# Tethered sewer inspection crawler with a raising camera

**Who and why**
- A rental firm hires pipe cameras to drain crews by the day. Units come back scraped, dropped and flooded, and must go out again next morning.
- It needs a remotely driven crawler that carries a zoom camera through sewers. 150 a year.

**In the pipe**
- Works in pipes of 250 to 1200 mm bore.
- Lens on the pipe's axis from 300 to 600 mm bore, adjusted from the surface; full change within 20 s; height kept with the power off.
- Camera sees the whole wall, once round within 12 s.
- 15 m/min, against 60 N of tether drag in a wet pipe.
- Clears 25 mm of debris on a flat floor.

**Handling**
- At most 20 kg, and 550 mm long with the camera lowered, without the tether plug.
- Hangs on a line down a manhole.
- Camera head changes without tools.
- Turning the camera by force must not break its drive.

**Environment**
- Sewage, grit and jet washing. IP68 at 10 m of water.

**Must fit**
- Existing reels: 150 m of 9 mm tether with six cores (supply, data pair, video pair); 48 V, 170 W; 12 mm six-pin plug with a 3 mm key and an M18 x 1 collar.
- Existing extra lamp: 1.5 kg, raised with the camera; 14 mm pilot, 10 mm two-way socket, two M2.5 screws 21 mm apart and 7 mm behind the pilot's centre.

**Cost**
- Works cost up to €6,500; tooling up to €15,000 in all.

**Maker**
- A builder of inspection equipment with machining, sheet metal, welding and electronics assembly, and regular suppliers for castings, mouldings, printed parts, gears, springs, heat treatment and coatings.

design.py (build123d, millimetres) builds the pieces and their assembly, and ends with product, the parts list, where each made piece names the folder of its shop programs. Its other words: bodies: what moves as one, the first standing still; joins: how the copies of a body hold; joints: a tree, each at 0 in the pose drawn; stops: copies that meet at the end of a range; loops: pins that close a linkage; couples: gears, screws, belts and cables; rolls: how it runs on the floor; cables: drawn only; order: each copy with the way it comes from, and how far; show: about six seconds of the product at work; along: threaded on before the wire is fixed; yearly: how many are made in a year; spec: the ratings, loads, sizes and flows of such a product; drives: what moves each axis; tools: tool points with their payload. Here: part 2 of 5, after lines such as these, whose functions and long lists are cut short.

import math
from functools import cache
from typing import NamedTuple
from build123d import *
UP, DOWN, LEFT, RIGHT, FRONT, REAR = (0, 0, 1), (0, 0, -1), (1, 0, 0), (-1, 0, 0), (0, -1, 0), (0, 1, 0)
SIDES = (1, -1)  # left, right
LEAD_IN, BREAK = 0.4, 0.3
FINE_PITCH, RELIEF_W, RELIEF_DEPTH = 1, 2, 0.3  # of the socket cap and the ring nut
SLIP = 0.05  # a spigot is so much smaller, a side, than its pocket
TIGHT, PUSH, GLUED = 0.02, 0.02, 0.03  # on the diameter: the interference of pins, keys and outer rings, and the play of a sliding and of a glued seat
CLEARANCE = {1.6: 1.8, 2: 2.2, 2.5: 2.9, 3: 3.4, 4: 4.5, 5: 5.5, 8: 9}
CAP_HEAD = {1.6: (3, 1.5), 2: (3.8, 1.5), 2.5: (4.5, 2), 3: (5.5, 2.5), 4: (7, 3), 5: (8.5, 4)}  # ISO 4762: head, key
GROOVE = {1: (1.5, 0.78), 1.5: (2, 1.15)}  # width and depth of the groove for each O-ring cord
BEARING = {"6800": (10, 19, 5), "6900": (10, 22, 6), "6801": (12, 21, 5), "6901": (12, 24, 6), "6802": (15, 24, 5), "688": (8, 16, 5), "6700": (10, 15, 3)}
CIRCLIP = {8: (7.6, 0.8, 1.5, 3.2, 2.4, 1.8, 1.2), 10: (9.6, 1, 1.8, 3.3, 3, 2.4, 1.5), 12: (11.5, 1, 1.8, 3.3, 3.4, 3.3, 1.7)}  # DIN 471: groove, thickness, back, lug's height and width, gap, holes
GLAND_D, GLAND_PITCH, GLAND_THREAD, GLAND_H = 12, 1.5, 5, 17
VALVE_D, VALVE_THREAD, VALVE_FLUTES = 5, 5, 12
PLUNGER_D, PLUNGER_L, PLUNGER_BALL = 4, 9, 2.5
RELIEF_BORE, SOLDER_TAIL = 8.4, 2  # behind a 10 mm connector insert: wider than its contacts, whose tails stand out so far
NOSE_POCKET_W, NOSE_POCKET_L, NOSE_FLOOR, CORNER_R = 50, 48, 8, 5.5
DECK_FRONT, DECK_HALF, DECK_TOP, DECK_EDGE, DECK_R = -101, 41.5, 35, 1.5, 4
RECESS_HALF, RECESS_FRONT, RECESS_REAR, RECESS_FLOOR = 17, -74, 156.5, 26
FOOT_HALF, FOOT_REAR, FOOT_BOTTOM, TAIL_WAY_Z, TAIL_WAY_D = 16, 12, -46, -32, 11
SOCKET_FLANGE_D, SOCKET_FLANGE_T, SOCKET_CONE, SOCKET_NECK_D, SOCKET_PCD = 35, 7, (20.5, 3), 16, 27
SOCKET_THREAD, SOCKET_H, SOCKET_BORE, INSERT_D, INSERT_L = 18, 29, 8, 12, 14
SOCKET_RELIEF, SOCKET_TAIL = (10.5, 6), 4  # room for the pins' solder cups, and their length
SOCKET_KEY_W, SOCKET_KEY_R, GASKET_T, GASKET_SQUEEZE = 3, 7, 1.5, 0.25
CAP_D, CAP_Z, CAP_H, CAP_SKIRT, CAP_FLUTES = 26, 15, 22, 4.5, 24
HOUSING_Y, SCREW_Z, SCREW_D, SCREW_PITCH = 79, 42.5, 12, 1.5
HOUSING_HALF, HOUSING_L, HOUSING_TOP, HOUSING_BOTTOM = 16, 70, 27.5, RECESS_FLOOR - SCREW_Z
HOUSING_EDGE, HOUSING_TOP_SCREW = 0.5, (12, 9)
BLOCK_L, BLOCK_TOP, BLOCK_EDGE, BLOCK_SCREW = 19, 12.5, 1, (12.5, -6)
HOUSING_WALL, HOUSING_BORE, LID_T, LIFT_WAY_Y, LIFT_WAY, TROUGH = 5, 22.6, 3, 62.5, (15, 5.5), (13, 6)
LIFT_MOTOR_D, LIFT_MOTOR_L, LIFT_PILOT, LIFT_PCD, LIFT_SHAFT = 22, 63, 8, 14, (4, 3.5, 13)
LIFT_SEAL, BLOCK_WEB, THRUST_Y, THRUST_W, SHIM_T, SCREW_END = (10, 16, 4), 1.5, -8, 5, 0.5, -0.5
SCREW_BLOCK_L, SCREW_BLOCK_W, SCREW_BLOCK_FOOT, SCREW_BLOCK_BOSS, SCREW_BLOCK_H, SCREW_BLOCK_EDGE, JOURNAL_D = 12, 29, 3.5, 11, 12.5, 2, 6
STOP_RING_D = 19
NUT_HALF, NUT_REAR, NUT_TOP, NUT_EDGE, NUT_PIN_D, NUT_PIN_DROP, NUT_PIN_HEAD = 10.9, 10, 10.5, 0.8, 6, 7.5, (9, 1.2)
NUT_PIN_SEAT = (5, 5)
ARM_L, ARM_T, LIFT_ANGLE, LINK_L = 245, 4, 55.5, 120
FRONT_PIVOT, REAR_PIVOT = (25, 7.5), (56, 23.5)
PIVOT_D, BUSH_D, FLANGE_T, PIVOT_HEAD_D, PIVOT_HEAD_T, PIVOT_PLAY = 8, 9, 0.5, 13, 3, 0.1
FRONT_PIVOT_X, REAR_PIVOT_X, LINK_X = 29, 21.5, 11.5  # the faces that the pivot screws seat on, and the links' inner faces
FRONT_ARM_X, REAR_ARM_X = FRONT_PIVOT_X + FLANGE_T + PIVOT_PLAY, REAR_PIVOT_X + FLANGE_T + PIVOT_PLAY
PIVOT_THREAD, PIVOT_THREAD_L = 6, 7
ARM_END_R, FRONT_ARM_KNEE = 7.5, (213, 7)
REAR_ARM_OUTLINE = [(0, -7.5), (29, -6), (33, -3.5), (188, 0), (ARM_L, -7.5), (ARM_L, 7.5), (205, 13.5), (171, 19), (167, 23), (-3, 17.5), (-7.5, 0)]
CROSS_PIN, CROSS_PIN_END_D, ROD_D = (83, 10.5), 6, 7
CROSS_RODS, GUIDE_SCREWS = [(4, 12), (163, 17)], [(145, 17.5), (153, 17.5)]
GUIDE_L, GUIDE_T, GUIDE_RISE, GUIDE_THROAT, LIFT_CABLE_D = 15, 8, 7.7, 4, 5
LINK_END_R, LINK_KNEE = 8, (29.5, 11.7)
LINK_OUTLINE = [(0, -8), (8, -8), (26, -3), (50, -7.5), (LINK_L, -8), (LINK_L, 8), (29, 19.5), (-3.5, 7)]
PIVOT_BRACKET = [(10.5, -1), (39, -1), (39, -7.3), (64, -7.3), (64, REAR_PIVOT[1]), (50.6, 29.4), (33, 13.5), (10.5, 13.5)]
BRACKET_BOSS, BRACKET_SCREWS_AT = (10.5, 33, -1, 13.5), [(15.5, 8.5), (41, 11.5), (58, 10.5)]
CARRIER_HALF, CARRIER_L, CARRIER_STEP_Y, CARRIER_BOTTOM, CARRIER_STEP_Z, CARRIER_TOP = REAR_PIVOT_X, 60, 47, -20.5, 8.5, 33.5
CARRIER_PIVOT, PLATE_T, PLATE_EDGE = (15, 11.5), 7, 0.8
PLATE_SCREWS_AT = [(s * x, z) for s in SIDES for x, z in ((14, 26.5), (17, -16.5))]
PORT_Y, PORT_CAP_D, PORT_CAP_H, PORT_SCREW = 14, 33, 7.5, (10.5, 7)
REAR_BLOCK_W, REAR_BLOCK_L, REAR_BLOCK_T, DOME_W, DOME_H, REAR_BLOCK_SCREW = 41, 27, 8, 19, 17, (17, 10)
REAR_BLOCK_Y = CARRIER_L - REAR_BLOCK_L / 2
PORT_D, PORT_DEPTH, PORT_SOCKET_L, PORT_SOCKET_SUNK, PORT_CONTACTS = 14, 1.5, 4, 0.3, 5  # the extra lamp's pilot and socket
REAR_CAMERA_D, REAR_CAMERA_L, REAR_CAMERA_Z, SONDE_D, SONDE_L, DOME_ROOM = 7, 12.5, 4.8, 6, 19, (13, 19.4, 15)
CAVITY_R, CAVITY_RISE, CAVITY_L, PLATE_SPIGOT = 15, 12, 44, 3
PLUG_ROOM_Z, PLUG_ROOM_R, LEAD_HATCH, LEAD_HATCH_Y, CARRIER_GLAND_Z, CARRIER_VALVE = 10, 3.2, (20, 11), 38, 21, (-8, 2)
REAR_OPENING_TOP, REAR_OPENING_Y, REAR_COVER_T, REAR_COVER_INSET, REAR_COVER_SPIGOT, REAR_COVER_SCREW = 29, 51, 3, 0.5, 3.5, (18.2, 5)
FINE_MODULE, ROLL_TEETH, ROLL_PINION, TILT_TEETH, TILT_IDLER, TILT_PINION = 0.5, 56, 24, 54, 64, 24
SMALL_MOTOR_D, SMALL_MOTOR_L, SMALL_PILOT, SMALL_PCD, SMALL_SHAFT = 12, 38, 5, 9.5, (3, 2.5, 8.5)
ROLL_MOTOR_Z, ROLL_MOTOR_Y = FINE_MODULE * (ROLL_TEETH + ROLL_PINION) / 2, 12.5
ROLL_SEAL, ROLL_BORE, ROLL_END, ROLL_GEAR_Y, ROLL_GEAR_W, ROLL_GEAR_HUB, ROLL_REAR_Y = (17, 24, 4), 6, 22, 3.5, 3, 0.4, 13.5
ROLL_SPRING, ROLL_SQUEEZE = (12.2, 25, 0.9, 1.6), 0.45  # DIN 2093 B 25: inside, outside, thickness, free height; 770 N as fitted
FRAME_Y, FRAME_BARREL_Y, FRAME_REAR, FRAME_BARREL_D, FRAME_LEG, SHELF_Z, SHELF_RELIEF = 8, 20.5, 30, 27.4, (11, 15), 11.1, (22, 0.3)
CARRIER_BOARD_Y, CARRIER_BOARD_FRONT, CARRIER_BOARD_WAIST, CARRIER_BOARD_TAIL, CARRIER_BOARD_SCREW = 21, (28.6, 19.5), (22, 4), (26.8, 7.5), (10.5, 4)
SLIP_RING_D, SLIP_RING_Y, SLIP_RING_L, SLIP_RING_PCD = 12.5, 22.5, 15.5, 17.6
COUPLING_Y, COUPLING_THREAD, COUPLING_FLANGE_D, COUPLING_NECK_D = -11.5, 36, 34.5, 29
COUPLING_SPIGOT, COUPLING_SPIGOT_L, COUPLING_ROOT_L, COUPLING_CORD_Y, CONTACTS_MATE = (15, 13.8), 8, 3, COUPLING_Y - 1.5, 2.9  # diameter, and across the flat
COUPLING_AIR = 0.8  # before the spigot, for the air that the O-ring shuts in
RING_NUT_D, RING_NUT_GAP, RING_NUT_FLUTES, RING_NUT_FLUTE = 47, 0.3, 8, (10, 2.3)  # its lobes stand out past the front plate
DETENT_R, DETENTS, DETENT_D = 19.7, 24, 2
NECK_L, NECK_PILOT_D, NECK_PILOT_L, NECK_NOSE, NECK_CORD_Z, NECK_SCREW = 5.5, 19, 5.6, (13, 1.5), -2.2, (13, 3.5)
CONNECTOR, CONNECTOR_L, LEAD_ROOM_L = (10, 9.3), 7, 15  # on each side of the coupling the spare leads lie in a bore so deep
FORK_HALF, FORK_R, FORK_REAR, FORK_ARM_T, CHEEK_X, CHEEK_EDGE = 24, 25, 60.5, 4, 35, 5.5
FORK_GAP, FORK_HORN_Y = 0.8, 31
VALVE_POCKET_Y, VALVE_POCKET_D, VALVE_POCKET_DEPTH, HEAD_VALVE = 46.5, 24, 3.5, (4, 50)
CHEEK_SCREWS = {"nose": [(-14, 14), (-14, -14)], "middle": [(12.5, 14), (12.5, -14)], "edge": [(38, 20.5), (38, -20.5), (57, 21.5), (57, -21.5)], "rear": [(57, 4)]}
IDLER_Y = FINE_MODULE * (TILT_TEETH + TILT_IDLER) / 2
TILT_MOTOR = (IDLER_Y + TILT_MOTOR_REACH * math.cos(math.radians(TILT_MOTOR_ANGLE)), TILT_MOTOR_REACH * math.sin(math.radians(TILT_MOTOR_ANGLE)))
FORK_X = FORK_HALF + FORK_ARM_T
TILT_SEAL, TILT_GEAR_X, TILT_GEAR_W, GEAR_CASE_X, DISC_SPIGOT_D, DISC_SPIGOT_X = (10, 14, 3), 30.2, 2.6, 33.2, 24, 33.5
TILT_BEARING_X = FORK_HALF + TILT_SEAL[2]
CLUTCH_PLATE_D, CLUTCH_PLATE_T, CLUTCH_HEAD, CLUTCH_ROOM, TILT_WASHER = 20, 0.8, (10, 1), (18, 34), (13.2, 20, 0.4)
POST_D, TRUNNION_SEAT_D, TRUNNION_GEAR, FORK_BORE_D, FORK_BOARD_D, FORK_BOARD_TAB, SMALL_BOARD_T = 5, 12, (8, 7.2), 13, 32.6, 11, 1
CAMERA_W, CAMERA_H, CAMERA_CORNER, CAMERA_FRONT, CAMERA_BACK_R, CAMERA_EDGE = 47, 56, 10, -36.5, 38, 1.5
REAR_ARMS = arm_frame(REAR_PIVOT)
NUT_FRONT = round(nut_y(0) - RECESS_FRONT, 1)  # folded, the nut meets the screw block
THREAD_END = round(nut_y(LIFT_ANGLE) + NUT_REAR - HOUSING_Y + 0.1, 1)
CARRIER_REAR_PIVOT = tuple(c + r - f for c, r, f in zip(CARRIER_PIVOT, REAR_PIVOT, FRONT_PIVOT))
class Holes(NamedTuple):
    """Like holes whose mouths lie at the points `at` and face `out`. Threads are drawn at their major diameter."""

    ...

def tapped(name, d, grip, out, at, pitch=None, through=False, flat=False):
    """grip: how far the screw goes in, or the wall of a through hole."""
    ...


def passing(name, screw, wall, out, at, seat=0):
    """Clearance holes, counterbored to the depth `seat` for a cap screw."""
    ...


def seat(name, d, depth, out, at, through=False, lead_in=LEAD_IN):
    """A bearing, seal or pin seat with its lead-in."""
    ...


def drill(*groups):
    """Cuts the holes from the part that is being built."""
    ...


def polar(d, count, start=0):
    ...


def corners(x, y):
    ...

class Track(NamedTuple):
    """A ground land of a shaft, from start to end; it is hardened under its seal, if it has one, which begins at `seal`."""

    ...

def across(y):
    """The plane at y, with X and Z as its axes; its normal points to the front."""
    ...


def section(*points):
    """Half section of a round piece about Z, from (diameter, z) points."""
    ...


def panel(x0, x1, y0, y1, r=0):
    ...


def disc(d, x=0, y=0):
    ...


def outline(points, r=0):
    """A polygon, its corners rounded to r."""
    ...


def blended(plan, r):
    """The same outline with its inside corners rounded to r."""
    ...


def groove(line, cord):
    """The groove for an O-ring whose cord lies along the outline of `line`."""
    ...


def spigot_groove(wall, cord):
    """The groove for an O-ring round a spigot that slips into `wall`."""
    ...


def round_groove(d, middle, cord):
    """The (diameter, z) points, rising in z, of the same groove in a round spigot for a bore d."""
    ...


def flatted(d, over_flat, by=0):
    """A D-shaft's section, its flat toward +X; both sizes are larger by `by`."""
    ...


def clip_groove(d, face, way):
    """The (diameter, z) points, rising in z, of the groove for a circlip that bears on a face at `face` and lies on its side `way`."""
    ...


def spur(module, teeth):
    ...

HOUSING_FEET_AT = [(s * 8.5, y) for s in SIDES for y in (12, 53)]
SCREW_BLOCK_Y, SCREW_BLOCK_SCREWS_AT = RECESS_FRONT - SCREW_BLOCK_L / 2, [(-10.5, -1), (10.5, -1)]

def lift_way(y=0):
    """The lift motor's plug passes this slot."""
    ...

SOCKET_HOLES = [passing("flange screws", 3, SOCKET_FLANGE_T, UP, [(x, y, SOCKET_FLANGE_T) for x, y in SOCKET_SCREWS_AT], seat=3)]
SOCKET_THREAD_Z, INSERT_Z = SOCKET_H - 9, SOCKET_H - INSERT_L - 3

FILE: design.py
def socket_key(by=0):
    """The keyway in the shell; the plug's key enters it 3 mm before the pins meet, and the insert's rib is set by it."""
    with BuildSketch() as plan:
        SlotCenterPoint((INSERT_D / 2 - SOCKET_KEY_W / 2, 0), (SOCKET_KEY_R - SOCKET_KEY_W / 2, 0), SOCKET_KEY_W + by)
    return plan.sketch


def make_socket_shell():
    pilot, t, (cone, cone_h), (relief, relief_l) = TAIL_WAY_D - 2 * SLIP, SOCKET_FLANGE_T, SOCKET_CONE, SOCKET_RELIEF
    with BuildPart() as shell:
        revolve(section((SOCKET_BORE, -3), (pilot - 0.8, -3), (pilot, -2.6), (pilot, 0), (SOCKET_FLANGE_D, 0), (SOCKET_FLANGE_D, t - 0.5), (SOCKET_FLANGE_D - 1, t), (cone, t), (SOCKET_NECK_D, t + cone_h),
                        (SOCKET_NECK_D, SOCKET_THREAD_Z), (SOCKET_THREAD, SOCKET_THREAD_Z), (SOCKET_THREAD, SOCKET_H - 0.7), (SOCKET_THREAD - 1.4, SOCKET_H),
                        (INSERT_D + 0.8, SOCKET_H), (INSERT_D + SLIP, SOCKET_H - LEAD_IN), (INSERT_D + SLIP, INSERT_Z),
                        (relief, INSERT_Z), (relief, INSERT_Z - relief_l), (SOCKET_BORE, INSERT_Z - relief_l)), Axis.Z)
        extrude(Plane.XY.offset(SOCKET_H) * socket_key(), amount=INSERT_Z - SOCKET_H, mode=Mode.SUBTRACT)
        drill(*SOCKET_HOLES)
    return shell.part


CAP_FLOOR = SOCKET_H - CAP_Z + GASKET_T - GASKET_SQUEEZE
CAP_SKIRT_D, CAP_FLUTE_D, CAP_FLUTE_DEPTH = 21.5, 4, 0.5
CAP_FLUTES_AT = polar(CAP_D + CAP_FLUTE_D - 2 * CAP_FLUTE_DEPTH, CAP_FLUTES, 180 / CAP_FLUTES)


def make_socket_cap():
    relief = SOCKET_THREAD + 2 * RELIEF_DEPTH
    with BuildPart() as cap:
        revolve(section((SOCKET_THREAD + 1, 0), (CAP_SKIRT_D, 0), (CAP_SKIRT_D, CAP_SKIRT), (CAP_D - 1, CAP_SKIRT), (CAP_D, CAP_SKIRT + 0.5), (CAP_D, CAP_H - 0.5), (CAP_D - 1, CAP_H), (0, CAP_H), (0, CAP_FLOOR), (relief, CAP_FLOOR),
                        (relief, CAP_FLOOR - RELIEF_W), (SOCKET_THREAD, CAP_FLOOR - RELIEF_W), (SOCKET_THREAD, 0.5)), Axis.Z)
        with BuildSketch():
            with Locations(*CAP_FLUTES_AT):
                Circle(CAP_FLUTE_D / 2)
        extrude(amount=CAP_H, mode=Mode.SUBTRACT)
    return cap.part


# Lift drive

LID_SCREWS_AT = [(s * 12.3, z) for s in SIDES for z in (-12.3, 22)]
LIFT_MOTOR_SCREWS_AT, BLOCK_CORD_D, LID_CORD_D = polar(LIFT_PCD, 3, 90), 21, 26
HOUSING_HOLES = [
    passing("motor screws", 2, HOUSING_WALL, FRONT, [(x, 0, z) for x, z in LIFT_MOTOR_SCREWS_AT], seat=2.2),
    Holes("motor pilot", FRONT, [(0, 0, 0)], LIFT_PILOT + SLIP, HOUSING_WALL, through=True),
    tapped("bearing block screws", 3, 6, FRONT, [(s * BLOCK_SCREW[0], 0, BLOCK_SCREW[1]) for s in SIDES]),
    Holes("motor bore", REAR, [(0, HOUSING_L, 0)], HOUSING_BORE, HOUSING_L - HOUSING_WALL, "milled", sink=HOUSING_BORE + 0.8),
    tapped("lid screws", 2.5, 5, REAR, [(x, HOUSING_L, z) for x, z in LID_SCREWS_AT]),
    tapped("deck screws", 3, 4, DOWN, [(x, y, HOUSING_BOTTOM) for x, y in HOUSING_FEET_AT], flat=True),
]
# Two screws blank the threads for an accessory on top
HOUSING_TOP_HOLES = tapped("top screws", 3, 8, UP, [(s * HOUSING_TOP_SCREW[0], HOUSING_TOP_SCREW[1], HOUSING_TOP) for s in SIDES])._replace(head_d=CAP_HEAD[3][0] + 0.4, head_depth=2)
HOUSING_SIDE_HOLES = [h for s in SIDES for h in (
    tapped("pivot bracket screws", 3, 4.5, (s, 0, 0), [(s * HOUSING_HALF, y, z) for y, z in BRACKET_SCREWS_AT], flat=True),
    Holes("room for the pivot screw", (s, 0, 0), [(s * HOUSING_HALF, *REAR_PIVOT)], 6.5, 2.5, flat=True))]


def housing_cord():
    return panel(-13.2, 13.2, 3, HOUSING_L - 2.7, 4)


def housing_outline():
    return panel(-HOUSING_HALF, HOUSING_HALF, 0, HOUSING_L, 1.5)


LIFT_WAY_DEPTH = 9


def trough():
    """The lift cable lies in it, on the arms' pivot axis, so that its length changes little as they swing."""
    return panel(-TROUGH[0] / 2, TROUGH[0] / 2, -TROUGH[0], HOUSING_L + TROUGH[0], TROUGH[0] / 2 - 1)


def make_lift_housing():
    with BuildPart() as housing:
        extrude(Plane.XY.offset(HOUSING_BOTTOM) * housing_outline(), amount=HOUSING_TOP - HOUSING_BOTTOM)
        chamfer(housing.edges().group_by(Axis.Z)[-1], HOUSING_EDGE)
        extrude(Plane.XY.offset(HOUSING_BOTTOM) * groove(housing_cord(), 1), amount=GROOVE[1][1], dir=UP, mode=Mode.SUBTRACT)
        extrude(Plane.XY.offset(HOUSING_BOTTOM) * lift_way(), amount=LIFT_WAY_DEPTH, mode=Mode.SUBTRACT)
        extrude(Plane.XY.offset(HOUSING_TOP) * trough(), amount=-TROUGH[1], mode=Mode.SUBTRACT)
        drill(*HOUSING_HOLES, HOUSING_TOP_HOLES, *HOUSING_SIDE_HOLES)
    return housing.part


LID_HOLES = [passing("screws", 2.5, LID_T, REAR, [(x, LID_T, z) for x, z in LID_SCREWS_AT])]


LID_SPIGOT_D, LID_SPIGOT_L = HOUSING_BORE - 0.2, 1.5


def lid_outline():
    with BuildSketch() as plan:
        add(panel(-HOUSING_HALF + 0.5, HOUSING_HALF - 0.5, HOUSING_BOTTOM + 0.5, HOUSING_TOP, 2))
        add(panel(-TROUGH[0] / 2, TROUGH[0] / 2, HOUSING_TOP - TROUGH[1] - 2, 2 * HOUSING_TOP, 3.5), mode=Mode.SUBTRACT)
    return plan.sketch


def make_lift_lid():
    with BuildPart() as lid:
        extrude(across(LID_T) * lid_outline(), amount=LID_T)
        extrude(across(0) * disc(LID_SPIGOT_D), amount=LID_SPIGOT_L)
        chamfer(lid.edges().group_by(Axis.Y)[0], LEAD_IN)
        extrude(across(0) * groove(disc(LID_CORD_D), 1), amount=GROOVE[1][1], dir=REAR, mode=Mode.SUBTRACT)
        drill(*LID_HOLES)
    return lid.part


# The web between the two bearings holds the screw both ways: its pull through the thrust bearing, its push through the 688
RADIAL_Y = THRUST_Y - BLOCK_WEB - BEARING["688"][2]
BLOCK_HOLES = [
    passing("housing screws", 3, BLOCK_L, FRONT, [(s * BLOCK_SCREW[0], -BLOCK_L, BLOCK_SCREW[1]) for s in SIDES]),
    seat("lip seal and 688", BEARING["688"][1] - TIGHT / 2, BLOCK_L + THRUST_Y - BLOCK_WEB, FRONT, [(0, -BLOCK_L, 0)]),
    Holes("thrust bearing", REAR, [(0, 0, 0)], BEARING["688"][1] + 2 * SLIP, -THRUST_Y, "milled", sink=BEARING["688"][1] + 2 * SLIP + 2 * LEAD_IN),
    Holes("screw way", REAR, [(0, THRUST_Y, 0)], 12, BLOCK_WEB, through=True),
]


def bearing_block_outline():
    return panel(-HOUSING_HALF, HOUSING_HALF, HOUSING_BOTTOM + 0.3, BLOCK_TOP, 2)


def make_bearing_block():
    with BuildPart() as block:
        extrude(across(0) * bearing_block_outline(), amount=BLOCK_L)
        fillet(block.edges().group_by(Axis.Y)[0], BLOCK_EDGE)
        extrude(across(0) * groove(disc(BLOCK_CORD_D), 1), amount=GROOVE[1][1], dir=FRONT, mode=Mode.SUBTRACT)
        drill(*BLOCK_HOLES)
    return block.part


THREAD_START, JOURNAL_START = RECESS_FRONT - HOUSING_Y + 0.5, RECESS_FRONT - SCREW_BLOCK_L - HOUSING_Y + 1
SCREW_CLIP_Y, SCREW_SOCKET = THRUST_Y + THRUST_W + SHIM_T, 8
SCREW_CLIP = clip_groove(BEARING["688"][0], SCREW_CLIP_Y, 1)
SCREW_TRACK = Track(LIFT_SEAL[0], THREAD_END, RADIAL_Y - 0.5, -BLOCK_L, LIFT_SEAL[2])


def motor_socket():
    return flatted(*LIFT_SHAFT[:2], 2 * SLIP)


def make_lead_screw():
    journal, land, shaft = JOURNAL_D - SLIP, LIFT_SEAL[0], BEARING["688"][0]
    with BuildPart() as screw:
        revolve(section((0, JOURNAL_START), (journal - 1, JOURNAL_START), (journal, JOURNAL_START + 0.5), (journal, THREAD_START), (land, THREAD_START), (SCREW_D, THREAD_START + 1),
                        (SCREW_D, THREAD_END), (land, SCREW_TRACK.start), (land, SCREW_TRACK.end), (land - 0.5, RADIAL_Y), (shaft, RADIAL_Y),
                        *SCREW_CLIP, (shaft, SCREW_END - 0.4), (shaft - 0.8, SCREW_END), (0, SCREW_END)), Axis.Z)
        extrude(Plane.XY.offset(SCREW_END) * motor_socket(), amount=-SCREW_SOCKET, mode=Mode.SUBTRACT)
    return screw.part


def make_stop_ring():
    """Captive behind the thread; the nut presses it onto the bearing block's face, outside the seal."""
    bore, length = LIFT_SEAL[0] + 0.2, -BLOCK_L - THREAD_END
    with BuildPart() as stop:
        revolve(section((bore + 0.6, 0), (STOP_RING_D - 1, 0), (STOP_RING_D, 0.5), (STOP_RING_D, length), (bore, length), (bore, BREAK)), Axis.Z)
    return stop.part


SCREW_BLOCK_HOLES = [
    passing("deck screws", 3, SCREW_BLOCK_FOOT, UP, [(x, y, SCREW_BLOCK_FOOT) for x, y in SCREW_BLOCK_SCREWS_AT]),
    seat("journal", JOURNAL_D, SCREW_BLOCK_L, REAR, [(0, SCREW_BLOCK_L / 2, SCREW_Z - DECK_TOP)], through=True),
]


def screw_block_outline(w=SCREW_BLOCK_W, r=2):
    return panel(-w / 2, w / 2, -SCREW_BLOCK_L / 2, SCREW_BLOCK_L / 2, r)


def make_screw_block():
    with BuildPart() as block:
        extrude(screw_block_outline(), amount=SCREW_BLOCK_FOOT)
        extrude(screw_block_outline(SCREW_BLOCK_BOSS, 0), amount=SCREW_BLOCK_H)
        chamfer(block.edges().group_by(Axis.Z)[-1].filter_by(Axis.Y), SCREW_BLOCK_EDGE)
        drill(*SCREW_BLOCK_HOLES)
    return block.part


NUT_BOTTOM = HOUSING_BOTTOM + 0.2
NUT_THREAD = [tapped("lead screw", SCREW_D, NUT_FRONT + NUT_REAR, FRONT, [(0, -NUT_FRONT, 0)], SCREW_PITCH, through=True)._replace(sink=SCREW_D + 2)]
NUT_CROSS_HOLES = [
    *[Holes("link pin", (s, 0, 0), [(s * NUT_HALF, 0, -NUT_PIN_DROP)], NUT_PIN_SEAT[0], NUT_PIN_SEAT[1] + 0.5, "reamed", flat=True, sink=NUT_PIN_SEAT[0] + 0.4) for s in SIDES],
    Holes("magnet", DOWN, [(0, -8, NUT_BOTTOM)], 4.1, 2.2, flat=True),
]


def nut_outline():
    with BuildSketch() as plan:
        add(panel(-NUT_HALF, NUT_HALF, NUT_BOTTOM, NUT_TOP))
        chamfer(plan.vertices().group_by(Axis.Y)[-1], 5)
    return plan.sketch


def make_lift_nut():
    with BuildPart() as nut:
        extrude(across(NUT_REAR) * nut_outline(), amount=NUT_FRONT + NUT_REAR)
        chamfer(nut.edges().group_by(Axis.Y)[0], NUT_EDGE)
        drill(*NUT_THREAD, *NUT_CROSS_HOLES)
    return nut.part


NUT_PIN_SHOULDER = LINK_X + ARM_T + PIVOT_PLAY - NUT_HALF


def make_nut_pin():
    (seat_d, seat_l), (head, head_t), shoulder = NUT_PIN_SEAT, NUT_PIN_HEAD, NUT_PIN_D - SLIP
    tight, top = seat_d + 0.035, NUT_PIN_SHOULDER + head_t
    with BuildPart() as pin:
        revolve(section((0, -seat_l), (tight - 0.6, -seat_l), (tight, 0.5 - seat_l), (tight, 0), (shoulder, 0), (shoulder, NUT_PIN_SHOULDER), (head, NUT_PIN_SHOULDER), (head, top - BREAK),
                        (head - 2 * BREAK, top), (0, top)), Axis.Z)
    return pin.part


def pivot_bracket_holes(side):
    out, plate, boss = (side, 0, 0), REAR_PIVOT_X, FRONT_PIVOT_X
    return [
        passing("front screw", 3, boss - HOUSING_HALF, out, [(side * boss, *BRACKET_SCREWS_AT[0])], seat=boss - HOUSING_HALF - 9.5),
        passing("rear screws", 3, plate - HOUSING_HALF, out, [(side * plate, *p) for p in BRACKET_SCREWS_AT[1:]], seat=plate - HOUSING_HALF - 2.2),
        tapped("front pivot", PIVOT_THREAD, boss - HOUSING_HALF, out, [(side * boss, *FRONT_PIVOT)], through=True),
        tapped("rear pivot", PIVOT_THREAD, plate - HOUSING_HALF, out, [(side * plate, *REAR_PIVOT)], through=True),
    ]


def pivot_bracket_outline():
    with BuildSketch() as plan:
        add(outline(PIVOT_BRACKET))
        add(disc(2 * (PIVOT_BRACKET[4][0] - REAR_PIVOT[0]), *REAR_PIVOT))
    return blended(plan.sketch, 3.5)


def make_pivot_bracket_left():
    with BuildPart() as bracket:
        extrude(Plane.YZ.offset(HOUSING_HALF) * pivot_bracket_outline(), amount=REAR_PIVOT_X - HOUSING_HALF, dir=LEFT)
        extrude(Plane.YZ.offset(HOUSING_HALF) * panel(*BRACKET_BOSS), amount=FRONT_PIVOT_X - HOUSING_HALF)
        drill(*pivot_bracket_holes(1))
    return bracket.part


def make_pivot_bracket_right():
    return mirror(make_pivot_bracket_left(), Plane.YZ)


# Lift linkage

def plate_holes(name, d, at, kind="drilled"):
    return Holes(name, UP, [(x, y, ARM_T) for x, y in at], d, ARM_T, kind, through=True)


FRONT_ARM_HOLES = [plate_holes("bushes", BUSH_D - TIGHT, [(0, 0), (ARM_L, 0)], "reamed")]
REAR_ARM_HOLES = [*FRONT_ARM_HOLES, plate_holes("cross pin", CROSS_PIN_END_D, [CROSS_PIN], "reamed"), plate_holes("cross rods", CLEARANCE[4], CROSS_RODS), plate_holes("cable guide", CLEARANCE[3], GUIDE_SCREWS)]
LINK_HOLES = [plate_holes("upper bush", BUSH_D - TIGHT, [(LINK_L, 0)], "reamed"), plate_holes("lower bush", NUT_PIN_D + 1 - TIGHT, [(0, 0)], "reamed"), plate_holes("spacer", CLEARANCE[4], [LINK_KNEE])]


def front_arm_outline():
    with BuildSketch() as plan:
        with BuildLine():
            spine = FilletPolyline((0, 0), FRONT_ARM_KNEE, (ARM_L, 0), radius=20)
        SlotArc(spine.wire(), 2 * ARM_END_R)
    return plan.sketch


def make_front_arm():
    with BuildPart() as arm:
        extrude(front_arm_outline(), amount=ARM_T, dir=UP)
        drill(*FRONT_ARM_HOLES)
    return arm.part


def rear_arm_outline():
    with BuildSketch() as plan:
        add(outline(REAR_ARM_OUTLINE))
        fillet([v for v in plan.vertices() if v.Y > 17], 3)
        with Locations((0, 0), (ARM_L, 0)):
            Circle(ARM_END_R)
    return plan.sketch


def make_rear_arm():
    with BuildPart() as arm:
        extrude(rear_arm_outline(), amount=ARM_T)
        drill(*REAR_ARM_HOLES)
    return arm.part


def push_link_outline():
    with BuildSketch() as plan:
        add(outline(LINK_OUTLINE))
        fillet([v for v in plan.vertices() if 5 < v.X < LINK_L - 5], 8)
        with Locations((0, 0), (LINK_L, 0)):
            Circle(LINK_END_R)
    return plan.sketch


def make_push_link():
    with BuildPart() as link:
        extrude(push_link_outline(), amount=ARM_T)
        drill(*LINK_HOLES)
    return link.part


PIVOT_SHOULDER, PIVOT_RELIEF, PIVOT_NOTCH, PIVOT_SLOT = FLANGE_T + ARM_T + 2 * PIVOT_PLAY, 1.6, 6, (1.5, 1)


def pivot_notches():
    """For a pin key."""
    with BuildSketch() as plan:
        with PolarLocations(PIVOT_HEAD_D / 2, 4):
            SlotOverall(PIVOT_NOTCH, PIVOT_SLOT[0])
    return plan.sketch

def make_pivot_screw():
    shoulder, top = PIVOT_D - SLIP, PIVOT_SHOULDER + PIVOT_HEAD_T
    with BuildPart() as screw:
        revolve(section((0, -PIVOT_THREAD_L), (4.6, -PIVOT_THREAD_L), (PIVOT_THREAD, 0.7 - PIVOT_THREAD_L), (PIVOT_THREAD, -PIVOT_RELIEF), (4.7, -PIVOT_RELIEF), (4.7, 0), (shoulder - 0.4, 0), (shoulder, 0.2),
                        (shoulder, PIVOT_SHOULDER), (PIVOT_HEAD_D, PIVOT_SHOULDER), (PIVOT_HEAD_D, top - 0.5), (PIVOT_HEAD_D - 1, top), (0, top)), Axis.Z)
        extrude(Plane.XY.offset(top) * pivot_notches(), amount=-PIVOT_SLOT[1], mode=Mode.SUBTRACT)
    return screw.part


def end_screws(half):
    return [tapped("end screw", 4, 6.2, (0, 0, s), [(0, 0, s * half)]) for s in SIDES]


def tie_rod(half):
    with BuildPart() as rod:
        extrude(disc(ROD_D), amount=half, both=True)
        chamfer(rod.edges().filter_by(GeomType.CIRCLE), BREAK)
        drill(*end_screws(half))
    return rod.part


def make_cross_rod():
    return tie_rod(REAR_ARM_X)


def make_link_spacer():
    return tie_rod(LINK_X)


CROSS_PIN_HALF = REAR_ARM_X + ARM_T - 0.2


def make_cross_pin():
    end = CROSS_PIN_END_D - 0.02
    half = [(PIVOT_D - SLIP, REAR_ARM_X - 0.3), (PIVOT_D - SLIP - 0.6, REAR_ARM_X), (end, REAR_ARM_X), (end, CROSS_PIN_HALF - 0.3), (end - 0.6, CROSS_PIN_HALF), (0, CROSS_PIN_HALF)]
    with BuildPart() as pin:
        revolve(section(*[(d, -z) for d, z in half[::-1]], *half), Axis.Z)
        drill(*end_screws(CROSS_PIN_HALF))
    return pin.part


GUIDE = REAR_ARMS * Pos((GUIDE_SCREWS[0][0] + GUIDE_SCREWS[1][0]) / 2, GUIDE_SCREWS[0][1])
GUIDE_HOLES = [Holes("cable", LEFT, [(GUIDE_L / 2, GUIDE_RISE, 0)], LIFT_CABLE_D + 1, GUIDE_L, through=True, sink=LIFT_CABLE_D + 2)]
GUIDE_END_HOLES = [tapped("arm screws", 3, 6, (0, 0, s), [(k * (GUIDE_SCREWS[1][0] - GUIDE_SCREWS[0][0]) / 2, 0, s * REAR_ARM_X) for k in SIDES]) for s in SIDES]


def guide_outline():
    with BuildSketch() as plan:
        Rectangle(GUIDE_T, 2 * REAR_ARM_X)
        add(panel(0, GUIDE_RISE, -LIFT_CABLE_D, LIFT_CABLE_D))
        add(disc(2 * LIFT_CABLE_D, GUIDE_RISE))
    return blended(plan.sketch, 3.5)


def make_cable_guide():
    with BuildPart() as guide:
        extrude(Plane.YZ * guide_outline(), amount=GUIDE_L / 2, both=True)
        drill(*GUIDE_HOLES, *GUIDE_END_HOLES)
        throat = panel(GUIDE_RISE, GUIDE_RISE + LIFT_CABLE_D, -GUIDE_THROAT / 2, GUIDE_THROAT / 2)  # the cable is pressed in through it
        extrude(Plane.YZ * throat, amount=GUIDE_L / 2, both=True, mode=Mode.SUBTRACT)
    return guide.part


# Carrier and roll drive

def cavity(by=0):
    with BuildSketch() as plan:
        with Locations((0, CAVITY_RISE / 2)):
            SlotCenterToCenter(CAVITY_RISE, 2 * (CAVITY_R + by), rotation=90)
    return plan.sketch


PORT_SCREWS_AT, PORT_CORD_D, PORT_FLOOR = [(s * PORT_SCREW[0], PORT_SCREW[1]) for s in SIDES], 18, CARRIER_TOP - PORT_SOCKET_SUNK - PORT_SOCKET_L
REAR_COVER_SCREWS_AT = [(x, (PLUG_ROOM_Z + REAR_OPENING_TOP) / 2 + z) for x, z in corners(*REAR_COVER_SCREW)]
CARRIER_HOLES = [
    tapped("front plate screws", 2.5, 5.7, FRONT, [(x, 0, z) for x, z in PLATE_SCREWS_AT]),
    tapped("rear cover screws", 2.5, 5, REAR, [(x, CARRIER_L, z) for x, z in REAR_COVER_SCREWS_AT]),
    tapped("gas valve", VALVE_D, CARRIER_STEP_Y - CAVITY_L, REAR, [(CARRIER_VALVE[0], CARRIER_STEP_Y, CARRIER_VALVE[1])], through=True),
    tapped("port cap screws", 2.5, 5.2, UP, [(x, PORT_Y + y, CARRIER_TOP) for x, y in PORT_SCREWS_AT]),
    tapped("rear camera screws", 2.5, 3.8, UP, [(x, REAR_BLOCK_Y + y, CARRIER_TOP) for x, y in corners(*REAR_BLOCK_SCREW)]),
    Holes("lamp port", UP, [(0, PORT_Y, CARRIER_TOP)], PORT_D, PORT_DEPTH, "milled", sink=PORT_D + 2 * LEAD_IN),
    Holes("room for the lamp socket's tails", UP, [(0, PORT_Y, PORT_FLOOR)], RELIEF_BORE, 3, flat=True),
    *[tapped("pivots", PIVOT_THREAD, PIVOT_THREAD_L, (s, 0, 0), [(s * FRONT_PIVOT_X, *CARRIER_PIVOT), (s * CARRIER_HALF, *CARRIER_REAR_PIVOT)], flat=True) for s in SIDES],
]


def rear_block_cord():
    return panel(-14.5, 14.5, -10.7, 10.7, 4)


def carrier_side():
    return panel(0, CARRIER_L, CARRIER_BOTTOM, CARRIER_TOP)


def plug_room():
    """Behind the cavity, for the motor's tail and the carrier board's plugs."""
    with BuildSketch() as plan:
        add(Pos(0, CAVITY_RISE) * Rot(0, 0, -90) * disc(2 * CAVITY_R))
        add(panel(-2 * CAVITY_R, 2 * CAVITY_R, PLUG_ROOM_Z, CARRIER_TOP), mode=Mode.INTERSECT)
        fillet(plan.vertices().group_by(Axis.Y)[0], PLUG_ROOM_R)
    return plan.sketch


def rear_opening(by=0):
    """With the rear cover off, a finger reaches the three sockets on the carrier board's rear edge."""
    return panel(-CAVITY_R - by, CAVITY_R + by, PLUG_ROOM_Z - by, REAR_OPENING_TOP + by, PLUG_ROOM_R + by)


LEAD_HATCH_FLOOR = CAVITY_RISE + CAVITY_R - 5


def lead_hatch():
    """Under the rear camera's block, ahead of its heat pad, for its leads and their plug."""
    return panel(-LEAD_HATCH[0] / 2, LEAD_HATCH[0] / 2, LEAD_HATCH_Y, LEAD_HATCH_Y + LEAD_HATCH[1], 3.5)


def insert_seat():
    """For a connector insert, which its flat clocks."""
    return flatted(*CONNECTOR, SLIP)


def port_socket():
    return Pos(0, PORT_Y) * insert_seat()


def front_cord():
    return cavity(2.2)


def make_carrier():
    with BuildPart() as carrier:
        with BuildSketch(Plane.YZ):
            add(carrier_side())
            add(panel(CARRIER_STEP_Y, 2 * CARRIER_L, 2 * CARRIER_BOTTOM, CARRIER_STEP_Z), mode=Mode.SUBTRACT)
        extrude(amount=CARRIER_HALF, both=True)
        extrude(Plane.YZ * disc(PIVOT_HEAD_D, *CARRIER_PIVOT), amount=FRONT_PIVOT_X, both=True)
        extrude(across(0) * cavity(), amount=-CAVITY_L, mode=Mode.SUBTRACT)
        extrude(across(0) * cavity(LEAD_IN), amount=-LEAD_IN, taper=45, mode=Mode.SUBTRACT)
        extrude(across(CARRIER_L) * rear_opening(), amount=CARRIER_L - REAR_OPENING_Y, mode=Mode.SUBTRACT)
        extrude(across(CARRIER_L) * rear_opening(LEAD_IN), amount=LEAD_IN, taper=45, mode=Mode.SUBTRACT)
        extrude(across(CAVITY_L) * plug_room(), amount=REAR_OPENING_Y - CAVITY_L, dir=REAR, mode=Mode.SUBTRACT)
        extrude(across(0) * groove(front_cord(), 1), amount=GROOVE[1][1], dir=REAR, mode=Mode.SUBTRACT)
        top = Plane.XY.offset(CARRIER_TOP)
        extrude(top * lead_hatch(), amount=LEAD_HATCH_FLOOR - CARRIER_TOP, mode=Mode.SUBTRACT)
        extrude(top * port_socket(), amount=PORT_FLOOR - CARRIER_TOP, mode=Mode.SUBTRACT)
        extrude(top * groove(disc(PORT_CORD_D, 0, PORT_Y), 1), amount=GROOVE[1][1], dir=DOWN, mode=Mode.SUBTRACT)
        extrude(top * Pos(0, REAR_BLOCK_Y) * groove(rear_block_cord(), 1), amount=GROOVE[1][1], dir=DOWN, mode=Mode.SUBTRACT)
        drill(*CARRIER_HOLES)
    return carrier.part


REAR_COVER_Y, REAR_COVER_CORD_Y = CARRIER_L + REAR_COVER_T, CARRIER_L - 1.6
REAR_COVER_HOLES = [
    passing("carrier screws", 2.5, REAR_COVER_T, REAR, [(x, REAR_COVER_Y, z) for x, z in REAR_COVER_SCREWS_AT]),
    tapped("gland", GLAND_D, REAR_COVER_T + REAR_COVER_SPIGOT, REAR, [(0, REAR_COVER_Y, CARRIER_GLAND_Z)], GLAND_PITCH, through=True),
]


def rear_cover_outline():
    return panel(REAR_COVER_INSET - CARRIER_HALF, CARRIER_HALF - REAR_COVER_INSET, CARRIER_STEP_Z, CARRIER_TOP - REAR_COVER_INSET, 2)


def make_rear_cover():
    """It carries the lift cable's gland, and comes off with the cable."""
    with BuildPart() as cover:
        extrude(across(REAR_COVER_Y) * rear_cover_outline(), amount=REAR_COVER_T)
        extrude(across(CARRIER_L) * rear_opening(-SLIP), amount=REAR_COVER_SPIGOT)
        chamfer(cover.edges().group_by(Axis.Y)[0], BREAK)
        extrude(across(REAR_COVER_CORD_Y) * spigot_groove(rear_opening(), 1), amount=GROOVE[1][0] / 2, both=True, mode=Mode.SUBTRACT)
        drill(*REAR_COVER_HOLES)
    return cover.part


FRAME_LEGS_AT, ROLL_BEARING_Y = [(s * FRAME_LEG[0], FRAME_LEG[1]) for s in SIDES], PLATE_SPIGOT - BEARING["6802"][2]
FRONT_PLATE_HOLES = [
    passing("carrier screws", 2.5, PLATE_T, FRONT, [(x, -PLATE_T, z) for x, z in PLATE_SCREWS_AT], seat=2.7),
    seat("lip seal", ROLL_SEAL[1], ROLL_SEAL[2], FRONT, [(0, -PLATE_T, 0)]),
    seat("6802 seat", BEARING["6802"][1] - TIGHT, BEARING["6802"][2], REAR, [(0, PLATE_SPIGOT, 0)]),
    Holes("shaft way", REAR, [(0, ROLL_BEARING_Y, 0)], 21, PLATE_T + ROLL_BEARING_Y - ROLL_SEAL[2], "milled", through=True),
    tapped("roll frame screws", 3, 4.5, REAR, [(x, PLATE_SPIGOT, z) for x, z in FRAME_LEGS_AT]),
]


def carrier_end(bottom=CARRIER_BOTTOM):
    return panel(-CARRIER_HALF, CARRIER_HALF, bottom, CARRIER_TOP)


def make_front_plate():
    with BuildPart() as plate:
        extrude(across(0) * carrier_end(), amount=PLATE_T)
        chamfer(plate.edges().group_by(Axis.Y)[0], PLATE_EDGE)
        extrude(across(0) * cavity(-SLIP), amount=-PLATE_SPIGOT)
        chamfer(plate.edges().group_by(Axis.Y)[-1], LEAD_IN)
        drill(*FRONT_PLATE_HOLES)
    return plate.part


SMALL_MOTOR_SCREWS_AT, SLIP_RING_SCREWS_AT = polar(SMALL_PCD, 2), polar(SLIP_RING_PCD, 3, 30)
ROLL_CLIP_Y = ROLL_REAR_Y + BEARING["6901"][2]
CARRIER_BOARD_HOLES = [(s * CARRIER_BOARD_SCREW[0], CARRIER_BOARD_SCREW[1]) for s in SIDES]
ROLL_FRAME_HOLES = [
    passing("plate screws", 3, ROLL_MOTOR_Y - PLATE_SPIGOT, REAR, [(x, ROLL_MOTOR_Y, z) for x, z in FRAME_LEGS_AT]),
    passing("motor screws", 1.6, ROLL_MOTOR_Y - FRAME_Y, FRONT, [(x, FRAME_Y, ROLL_MOTOR_Z + z) for x, z in SMALL_MOTOR_SCREWS_AT], seat=2.2),
    Holes("motor pilot", FRONT, [(0, FRAME_Y, ROLL_MOTOR_Z)], SMALL_PILOT + SLIP, ROLL_MOTOR_Y - FRAME_Y, through=True),
    seat("6901 seat", BEARING["6901"][1] + PUSH, ROLL_CLIP_Y - FRAME_Y, FRONT, [(0, FRAME_Y, 0)]),
    Holes("circlip room", FRONT, [(0, ROLL_CLIP_Y, 0)], 20.4, ROLL_END + BREAK - ROLL_CLIP_Y, "milled"),
    Holes("slip ring", REAR, [(0, FRAME_REAR, 0)], SLIP_RING_D + 0.1, FRAME_REAR - ROLL_END, through=True, sink=SLIP_RING_D + 0.8),
    tapped("slip ring screws", 2, 4, REAR, [(x, FRAME_REAR, z) for x, z in SLIP_RING_SCREWS_AT], flat=True),
    tapped("board screws", 2, 4, UP, [(x, CARRIER_BOARD_Y + y, SHELF_Z) for x, y in CARRIER_BOARD_HOLES], flat=True),
]


def frame_body():
    """It slides into the carrier's cavity, which takes the rear bearing's load."""
    with BuildSketch() as plan:
        add(cavity(-SLIP))
        add(panel(-2 * CAVITY_R, 2 * CAVITY_R, SHELF_Z, CARRIER_TOP), mode=Mode.SUBTRACT)
    return plan.sketch


def frame_barrel():
    with BuildSketch() as plan:
        add(frame_body())
        Circle(FRAME_BARREL_D / 2)
    return blended(plan.sketch, CORNER_R)


def frame_shelf():
    """The carrier board lies on its two rims."""
    with BuildSketch() as plan:
        add(frame_body())
        add(panel(-SHELF_RELIEF[0] / 2, SHELF_RELIEF[0] / 2, SHELF_Z - SHELF_RELIEF[1], CARRIER_TOP, CORNER_R), mode=Mode.SUBTRACT)
    return plan.sketch


def frame_legs():
    with BuildSketch() as plan:
        with Locations(*FRAME_LEGS_AT):
            Circle(2.8)
    return plan.sketch


def make_roll_frame():
    with BuildPart() as holder:
        extrude(across(ROLL_MOTOR_Y) * cavity(-SLIP), amount=ROLL_MOTOR_Y - FRAME_Y)
        extrude(across(ROLL_MOTOR_Y) * frame_barrel(), amount=FRAME_BARREL_Y - ROLL_MOTOR_Y, dir=REAR)
        extrude(across(FRAME_BARREL_Y) * frame_shelf(), amount=FRAME_REAR - FRAME_BARREL_Y, dir=REAR)
        extrude(across(FRAME_Y) * frame_legs(), amount=FRAME_Y - PLATE_SPIGOT)
        drill(*ROLL_FRAME_HOLES)
    return holder.part


FLANGE_REAR, CONNECTOR_Y, ROLL_SHOULDER_Y = COUPLING_Y + RELIEF_W, COUPLING_Y - COUPLING_SPIGOT_L, ROLL_GEAR_Y - ROLL_GEAR_HUB
ROLL_CLIP = clip_groove(BEARING["6901"][0], ROLL_CLIP_Y + CIRCLIP[12][1], -1)  # the disc spring presses the circlip against the groove's rear flank
COUPLING_ROOT_Y, COUPLING_GROOVE = COUPLING_Y - COUPLING_ROOT_L, round_groove(COUPLING_SPIGOT[0], COUPLING_CORD_Y, 1)
ROLL_TRACK, ROLL_LEAD_ROOM_Y = Track(ROLL_SEAL[0], -PLATE_T - 0.3, ROLL_BEARING_Y - 0.4, -PLATE_T, ROLL_SEAL[2]), CONNECTOR_Y + CONNECTOR_L + LEAD_ROOM_L


def coupling_spigot():
    return flatted(*COUPLING_SPIGOT, -SLIP)


def make_roll_shaft():
    front, rear, spigot, track = BEARING["6802"][0], BEARING["6901"][0], COUPLING_SPIGOT[0] - SLIP, ROLL_SEAL[0]
    with BuildPart() as spindle:
        extrude(Plane.XY.offset(COUPLING_ROOT_Y) * coupling_spigot(), amount=CONNECTOR_Y - COUPLING_ROOT_Y)
        chamfer(spindle.edges().group_by(Axis.Z)[0], LEAD_IN)
        revolve(section((0, COUPLING_ROOT_Y), (spigot, COUPLING_ROOT_Y), *COUPLING_GROOVE, (spigot, COUPLING_Y), (COUPLING_FLANGE_D, COUPLING_Y), (COUPLING_FLANGE_D, FLANGE_REAR),
                        (COUPLING_NECK_D, FLANGE_REAR), (COUPLING_NECK_D, ROLL_TRACK.start), (track, ROLL_TRACK.start), (track, ROLL_TRACK.end), (track - 0.8, ROLL_BEARING_Y),
                        (front, ROLL_BEARING_Y), (front, ROLL_SHOULDER_Y - BREAK), (front - 2 * BREAK, ROLL_SHOULDER_Y), (rear, ROLL_SHOULDER_Y), *ROLL_CLIP, (rear, ROLL_END - 0.5),
                        (rear - 1, ROLL_END), (ROLL_BORE, ROLL_END), (ROLL_BORE, ROLL_LEAD_ROOM_Y), (0, ROLL_LEAD_ROOM_Y)), Axis.Z)
        extrude(Plane.XY.offset(CONNECTOR_Y) * disc(RELIEF_BORE), amount=ROLL_LEAD_ROOM_Y - CONNECTOR_Y, mode=Mode.SUBTRACT)
        extrude(Plane.XY.offset(CONNECTOR_Y) * insert_seat(), amount=CONNECTOR_L, mode=Mode.SUBTRACT)
    return spindle.part


ROLL_GEAR_BORE = [Holes("shaft", UP, [(0, 0, ROLL_GEAR_W)], BEARING["6901"][0] + GLUED, ROLL_GEAR_W + ROLL_GEAR_HUB, "reamed", through=True, sink=BEARING["6901"][0] + 2 * BREAK)]


def make_roll_gear():
    with BuildPart() as gear:
        extrude(spur(FINE_MODULE, ROLL_TEETH), amount=ROLL_GEAR_W)
        extrude(disc(17.8), amount=-ROLL_GEAR_HUB)  # bears on the shaft's shoulder, and keeps the front bearing's inner ring
        drill(*ROLL_GEAR_BORE)
    return gear.part


ROLL_SPACER_Y = ROLL_GEAR_Y + ROLL_GEAR_W + ROLL_SPRING[3] - ROLL_SQUEEZE


def make_roll_spacer():
    """Its length sets the disc spring's force."""
    bore, d, length = BEARING["6901"][0] + SLIP, 15, ROLL_REAR_Y - ROLL_SPACER_Y
    with BuildPart() as spacer:
        revolve(section((bore, 0), (d, 0), (d, length - BREAK), (d - 2 * BREAK, length), (bore + 2 * BREAK, length), (bore, length - BREAK)), Axis.Z)
    return spacer.part


RING_NUT_FRONT, RING_NUT_REAR = COUPLING_Y - NECK_L + RING_NUT_GAP, -PLATE_T - 0.5
RING_NUT_FLUTES_AT, DETENTS_AT = polar(RING_NUT_D + RING_NUT_FLUTE[0] - 2 * RING_NUT_FLUTE[1], RING_NUT_FLUTES), polar(2 * DETENT_R, DETENTS)


def make_ring_nut():
    """Its flutes take the fingers, and let the front plate's lower screws pass. In its last half turn the fork's ball plunger clicks into the dimples of its face, and locks it."""
    lip, relief = COUPLING_NECK_D + 0.3, COUPLING_THREAD + 2 * RELIEF_DEPTH
    with BuildPart() as nut:
        revolve(section((COUPLING_THREAD + 0.8, RING_NUT_FRONT), (RING_NUT_D - 1, RING_NUT_FRONT), (RING_NUT_D, RING_NUT_FRONT + 0.5), (RING_NUT_D, RING_NUT_REAR - 0.5), (RING_NUT_D - 1, RING_NUT_REAR),
                        (lip, RING_NUT_REAR), (lip, FLANGE_REAR), (relief, FLANGE_REAR), (relief, COUPLING_Y), (COUPLING_THREAD, COUPLING_Y), (COUPLING_THREAD, RING_NUT_FRONT + 0.4)), Axis.Z)
        with BuildSketch(Plane.XY.offset(RING_NUT_FRONT)):
            with Locations(*RING_NUT_FLUTES_AT):
                Circle(RING_NUT_FLUTE[0] / 2)
        extrude(amount=RING_NUT_REAR - RING_NUT_FRONT, mode=Mode.SUBTRACT)
        with Locations(*[(x, y, RING_NUT_FRONT) for x, y in DETENTS_AT]):
            Cone(DETENT_D / 2, 0, DETENT_D / 2, align=(Align.CENTER, Align.CENTER, Align.MIN), mode=Mode.SUBTRACT)
    return nut.part


PORT_CAP_BORE = CONNECTOR[0] + 0.5  # round the lamp socket
PORT_CAP_HOLES = [passing("screws", 2.5, PORT_CAP_H, UP, [(x, y, PORT_CAP_H) for x, y in PORT_SCREWS_AT], seat=2.7)]


def make_port_cap():
    plug, end = PORT_D - 0.2, 0.2 - PORT_DEPTH
    with BuildPart() as cap:
        revolve(section((0, 0), (PORT_CAP_BORE, 0), (PORT_CAP_BORE, end), (plug - 1, end), (plug, end + 0.5), (plug, 0), (PORT_CAP_D, 0), (PORT_CAP_D, PORT_CAP_H - 0.5), (PORT_CAP_D - 1, PORT_CAP_H), (0, PORT_CAP_H)), Axis.Z)
        drill(*PORT_CAP_HOLES)
    return cap.part


DOME_L, DOME_EDGE, SONDE_Z = REAR_BLOCK_L - 1, 3, DOME_ROOM[2] - SONDE_D / 2
REAR_BLOCK_HOLES = [
    passing("screws", 2.5, REAR_BLOCK_T, UP, [(x, y, REAR_BLOCK_T) for x, y in corners(*REAR_BLOCK_SCREW)], seat=1.8),
    Holes("rear camera", REAR, [(0, REAR_BLOCK_L / 2, REAR_CAMERA_Z)], REAR_CAMERA_D + 0.1, (REAR_BLOCK_L - DOME_ROOM[1]) / 2 + 0.5, through=True),
]


def dome_room():
    """The sonde's rod lies along the pipe under its roof, 9 mm clear of the carrier's metal, and the rear camera below it."""
    return panel(-DOME_ROOM[0] / 2, DOME_ROOM[0] / 2, -DOME_ROOM[1] / 2, DOME_ROOM[1] / 2, 3.2)


def rear_block_outline():
    return panel(-REAR_BLOCK_W / 2, REAR_BLOCK_W / 2, -REAR_BLOCK_L / 2, REAR_BLOCK_L / 2, 2)


def dome_outline():
    return panel(-DOME_W / 2, DOME_W / 2, -DOME_L / 2, DOME_L / 2, 5.5)


def make_rear_block():
    with BuildPart() as block:
        extrude(rear_block_outline(), amount=REAR_BLOCK_T)
        extrude(dome_outline(), amount=DOME_H)
        fillet(block.edges().group_by(Axis.Z)[-1], DOME_EDGE)
        extrude(dome_room(), amount=DOME_ROOM[2], mode=Mode.SUBTRACT)
        drill(*REAR_BLOCK_HOLES)
    return block.part


# Fork

# The head is gas-tight by itself: the neck seals on its pilot and round its glued insert, and its screws stand outside both, in blind holes
NECK_SCREWS_AT, NECK_GROOVE, FORK_CORD_D = corners(*NECK_SCREW), round_groove(NECK_PILOT_D, NECK_CORD_Z, 1), 16.2
NECK_HOLES = [passing("fork screws", 2.5, NECK_L, UP, [(x, y, NECK_L) for x, y in NECK_SCREWS_AT], seat=2.7)]
NECK_STEP, NECK_FLOOR, NECK_END = NECK_L - COUPLING_ROOT_L - 0.2, NECK_L - COUPLING_SPIGOT_L - COUPLING_AIR, -NECK_PILOT_L - NECK_NOSE[1]


def neck_section(bore=0):
    pilot, nose, mouth = NECK_PILOT_D - SLIP, NECK_NOSE[0], COUPLING_SPIGOT[0]
    return [(bore, NECK_END), (nose, NECK_END), (nose, -NECK_PILOT_L), (pilot - 0.8, -NECK_PILOT_L), (pilot, LEAD_IN - NECK_PILOT_L), *NECK_GROOVE, (pilot, 0),
            (COUPLING_THREAD - 1.4, 0), (COUPLING_THREAD, 0.7), (COUPLING_THREAD, NECK_L - 0.7), (COUPLING_THREAD - 1.4, NECK_L),
            (mouth + 0.8, NECK_L), (mouth, NECK_L - 0.7), (mouth, NECK_STEP), (bore, NECK_STEP)]


def make_head_neck():
    with BuildPart() as neck:
        revolve(section(*neck_section()), Axis.Z)
        step = Plane.XY.offset(NECK_STEP)
        extrude(step * flatted(*COUPLING_SPIGOT), amount=NECK_FLOOR - NECK_STEP, mode=Mode.SUBTRACT)
        extrude(step * insert_seat(), amount=NECK_END - NECK_STEP, mode=Mode.SUBTRACT)
        drill(*NECK_HOLES)
    return neck.part


FORK_BASE_HOLES = [
    *[tapped("cheek screws", 2, 5.6, (s, 0, 0), [(s * FORK_HALF, y, s * z) for y, z in CHEEK_SCREWS["edge"] + CHEEK_SCREWS["rear"]]) for s in SIDES],
    Holes("tilt motor", LEFT, [(FORK_HALF, *TILT_MOTOR)], FORK_BORE_D, SMALL_MOTOR_L + 2, flat=True, sink=FORK_BORE_D + 0.6),
    Holes("cable way", RIGHT, [(-FORK_HALF, TILT_MOTOR[0], -TILT_MOTOR[1])], FORK_BORE_D, 33, flat=True, sink=FORK_BORE_D + 0.6),
    seat("neck pilot and room for the leads", NECK_PILOT_D, LEAD_ROOM_L, REAR, [(0, FORK_REAR, 0)]),
    tapped("neck screws", 2.5, 5.2, REAR, [(x, FORK_REAR, z) for x, z in NECK_SCREWS_AT]),
    tapped("ball plunger", PLUNGER_D, PLUNGER_L, REAR, [(DETENT_R, FORK_REAR, 0)])._replace(depth=FORK_REAR - CAMERA_BACK_R),  # drilled through, for the screwdriver
    Holes("valve pocket", UP, [(0, VALVE_POCKET_Y, FORK_R)], VALVE_POCKET_D, VALVE_POCKET_DEPTH, "milled"),
    tapped("gas valve", VALVE_D, 6, UP, [(*HEAD_VALVE, FORK_R - VALVE_POCKET_DEPTH)], through=True),
]


def fork_base_outline():
    with BuildSketch() as plan:
        add(panel(FORK_HORN_Y, FORK_REAR, -FORK_R, FORK_R))
        Circle(CAMERA_BACK_R + FORK_GAP, mode=Mode.SUBTRACT)
    return plan.sketch


def make_fork_base():
    with BuildPart() as base:
        extrude(Plane.YZ * fork_base_outline(), amount=FORK_HALF, both=True)
        for side in SIDES:
            ring = groove(disc(FORK_CORD_D, TILT_MOTOR[0], side * TILT_MOTOR[1]), 1)
            extrude(Plane.YZ.offset(side * FORK_HALF) * ring, amount=GROOVE[1][1], dir=(-side, 0, 0), mode=Mode.SUBTRACT)
        drill(*FORK_BASE_HOLES)
    return base.part


def cheek_outline(rear=FORK_REAR):
    with BuildSketch() as plan:
        Circle(FORK_R)
        add(panel(0, rear, -FORK_R, FORK_R))
    return plan.sketch


def gear_case(by=0):
    """Room for the tilt gear, its idler and the pinion."""
    with BuildSketch() as plan:
        for teeth, centre in ((TILT_TEETH, (0, 0)), (TILT_IDLER, (IDLER_Y, 0)), (TILT_PINION, TILT_MOTOR)):
            add(disc(FINE_MODULE * (teeth + 2) + 1.2 + 2 * by, *centre))
    return blended(plan.sketch, 3.5 - by)


CHEEK_CORD, DISC_CORD_D, TILT_BOSS_D, TILT_BOSS_X = 1.6, 28, 19, TILT_BEARING_X + BEARING["6700"][2]
FORK_ARM_HOLES = [
    passing("motor screws", 1.6, FORK_ARM_T, LEFT, [(FORK_X, TILT_MOTOR[0] + y, TILT_MOTOR[1] + z) for y, z in SMALL_MOTOR_SCREWS_AT], seat=1.7),
    Holes("motor pilot", LEFT, [(FORK_X, *TILT_MOTOR)], SMALL_PILOT + SLIP, FORK_ARM_T, through=True),
    seat("6700 seat", BEARING["6700"][1] - TIGHT / 2, BEARING["6700"][2], LEFT, [(TILT_BOSS_X, 0, 0)], lead_in=BREAK),
    seat("lip seal", TILT_SEAL[1], TILT_SEAL[2], RIGHT, [(FORK_HALF, 0, 0)], through=True),
    Holes("idler post", LEFT, [(FORK_X, IDLER_Y, 0)], POST_D, FORK_ARM_T, "reamed", through=True),
    Holes("post's head", RIGHT, [(FORK_HALF, IDLER_Y, 0)], 7.2, 1, "milled"),
    tapped("cover screws", 2, FORK_ARM_T, LEFT, [(FORK_X, y, z) for y, z in CHEEK_SCREWS["nose"] + CHEEK_SCREWS["middle"]], through=True),
    passing("base screws", 2, FORK_ARM_T, LEFT, [(FORK_X, y, z) for y, z in CHEEK_SCREWS["edge"] + CHEEK_SCREWS["rear"]]),
]


def make_fork_arm():
    with BuildPart() as arm:
        extrude(Plane.YZ.offset(FORK_HALF) * cheek_outline(), amount=FORK_ARM_T)
        extrude(Plane.YZ.offset(FORK_X) * disc(TILT_BOSS_D), amount=TILT_BOSS_X - FORK_X)
        drill(*FORK_ARM_HOLES)
    return arm.part


CHEEK_HOLES = {row: passing(f"{row} screws", 2, CHEEK_X - FORK_X, LEFT, [(CHEEK_X, y, z) for y, z in at], seat=4.6 if row in ("nose", "edge") else 2.6) for row, at in CHEEK_SCREWS.items()}
CHEEK_DISC_BORE = Holes("disc's spigot", LEFT, [(CHEEK_X, IDLER_Y, 0)], DISC_SPIGOT_D, CHEEK_X - GEAR_CASE_X, "milled", through=True)
CLUTCH_RECESS = Holes("room for the clutch's screw", RIGHT, [(GEAR_CASE_X, 0, 0)], CLUTCH_ROOM[0], CLUTCH_ROOM[1] - GEAR_CASE_X, "milled")
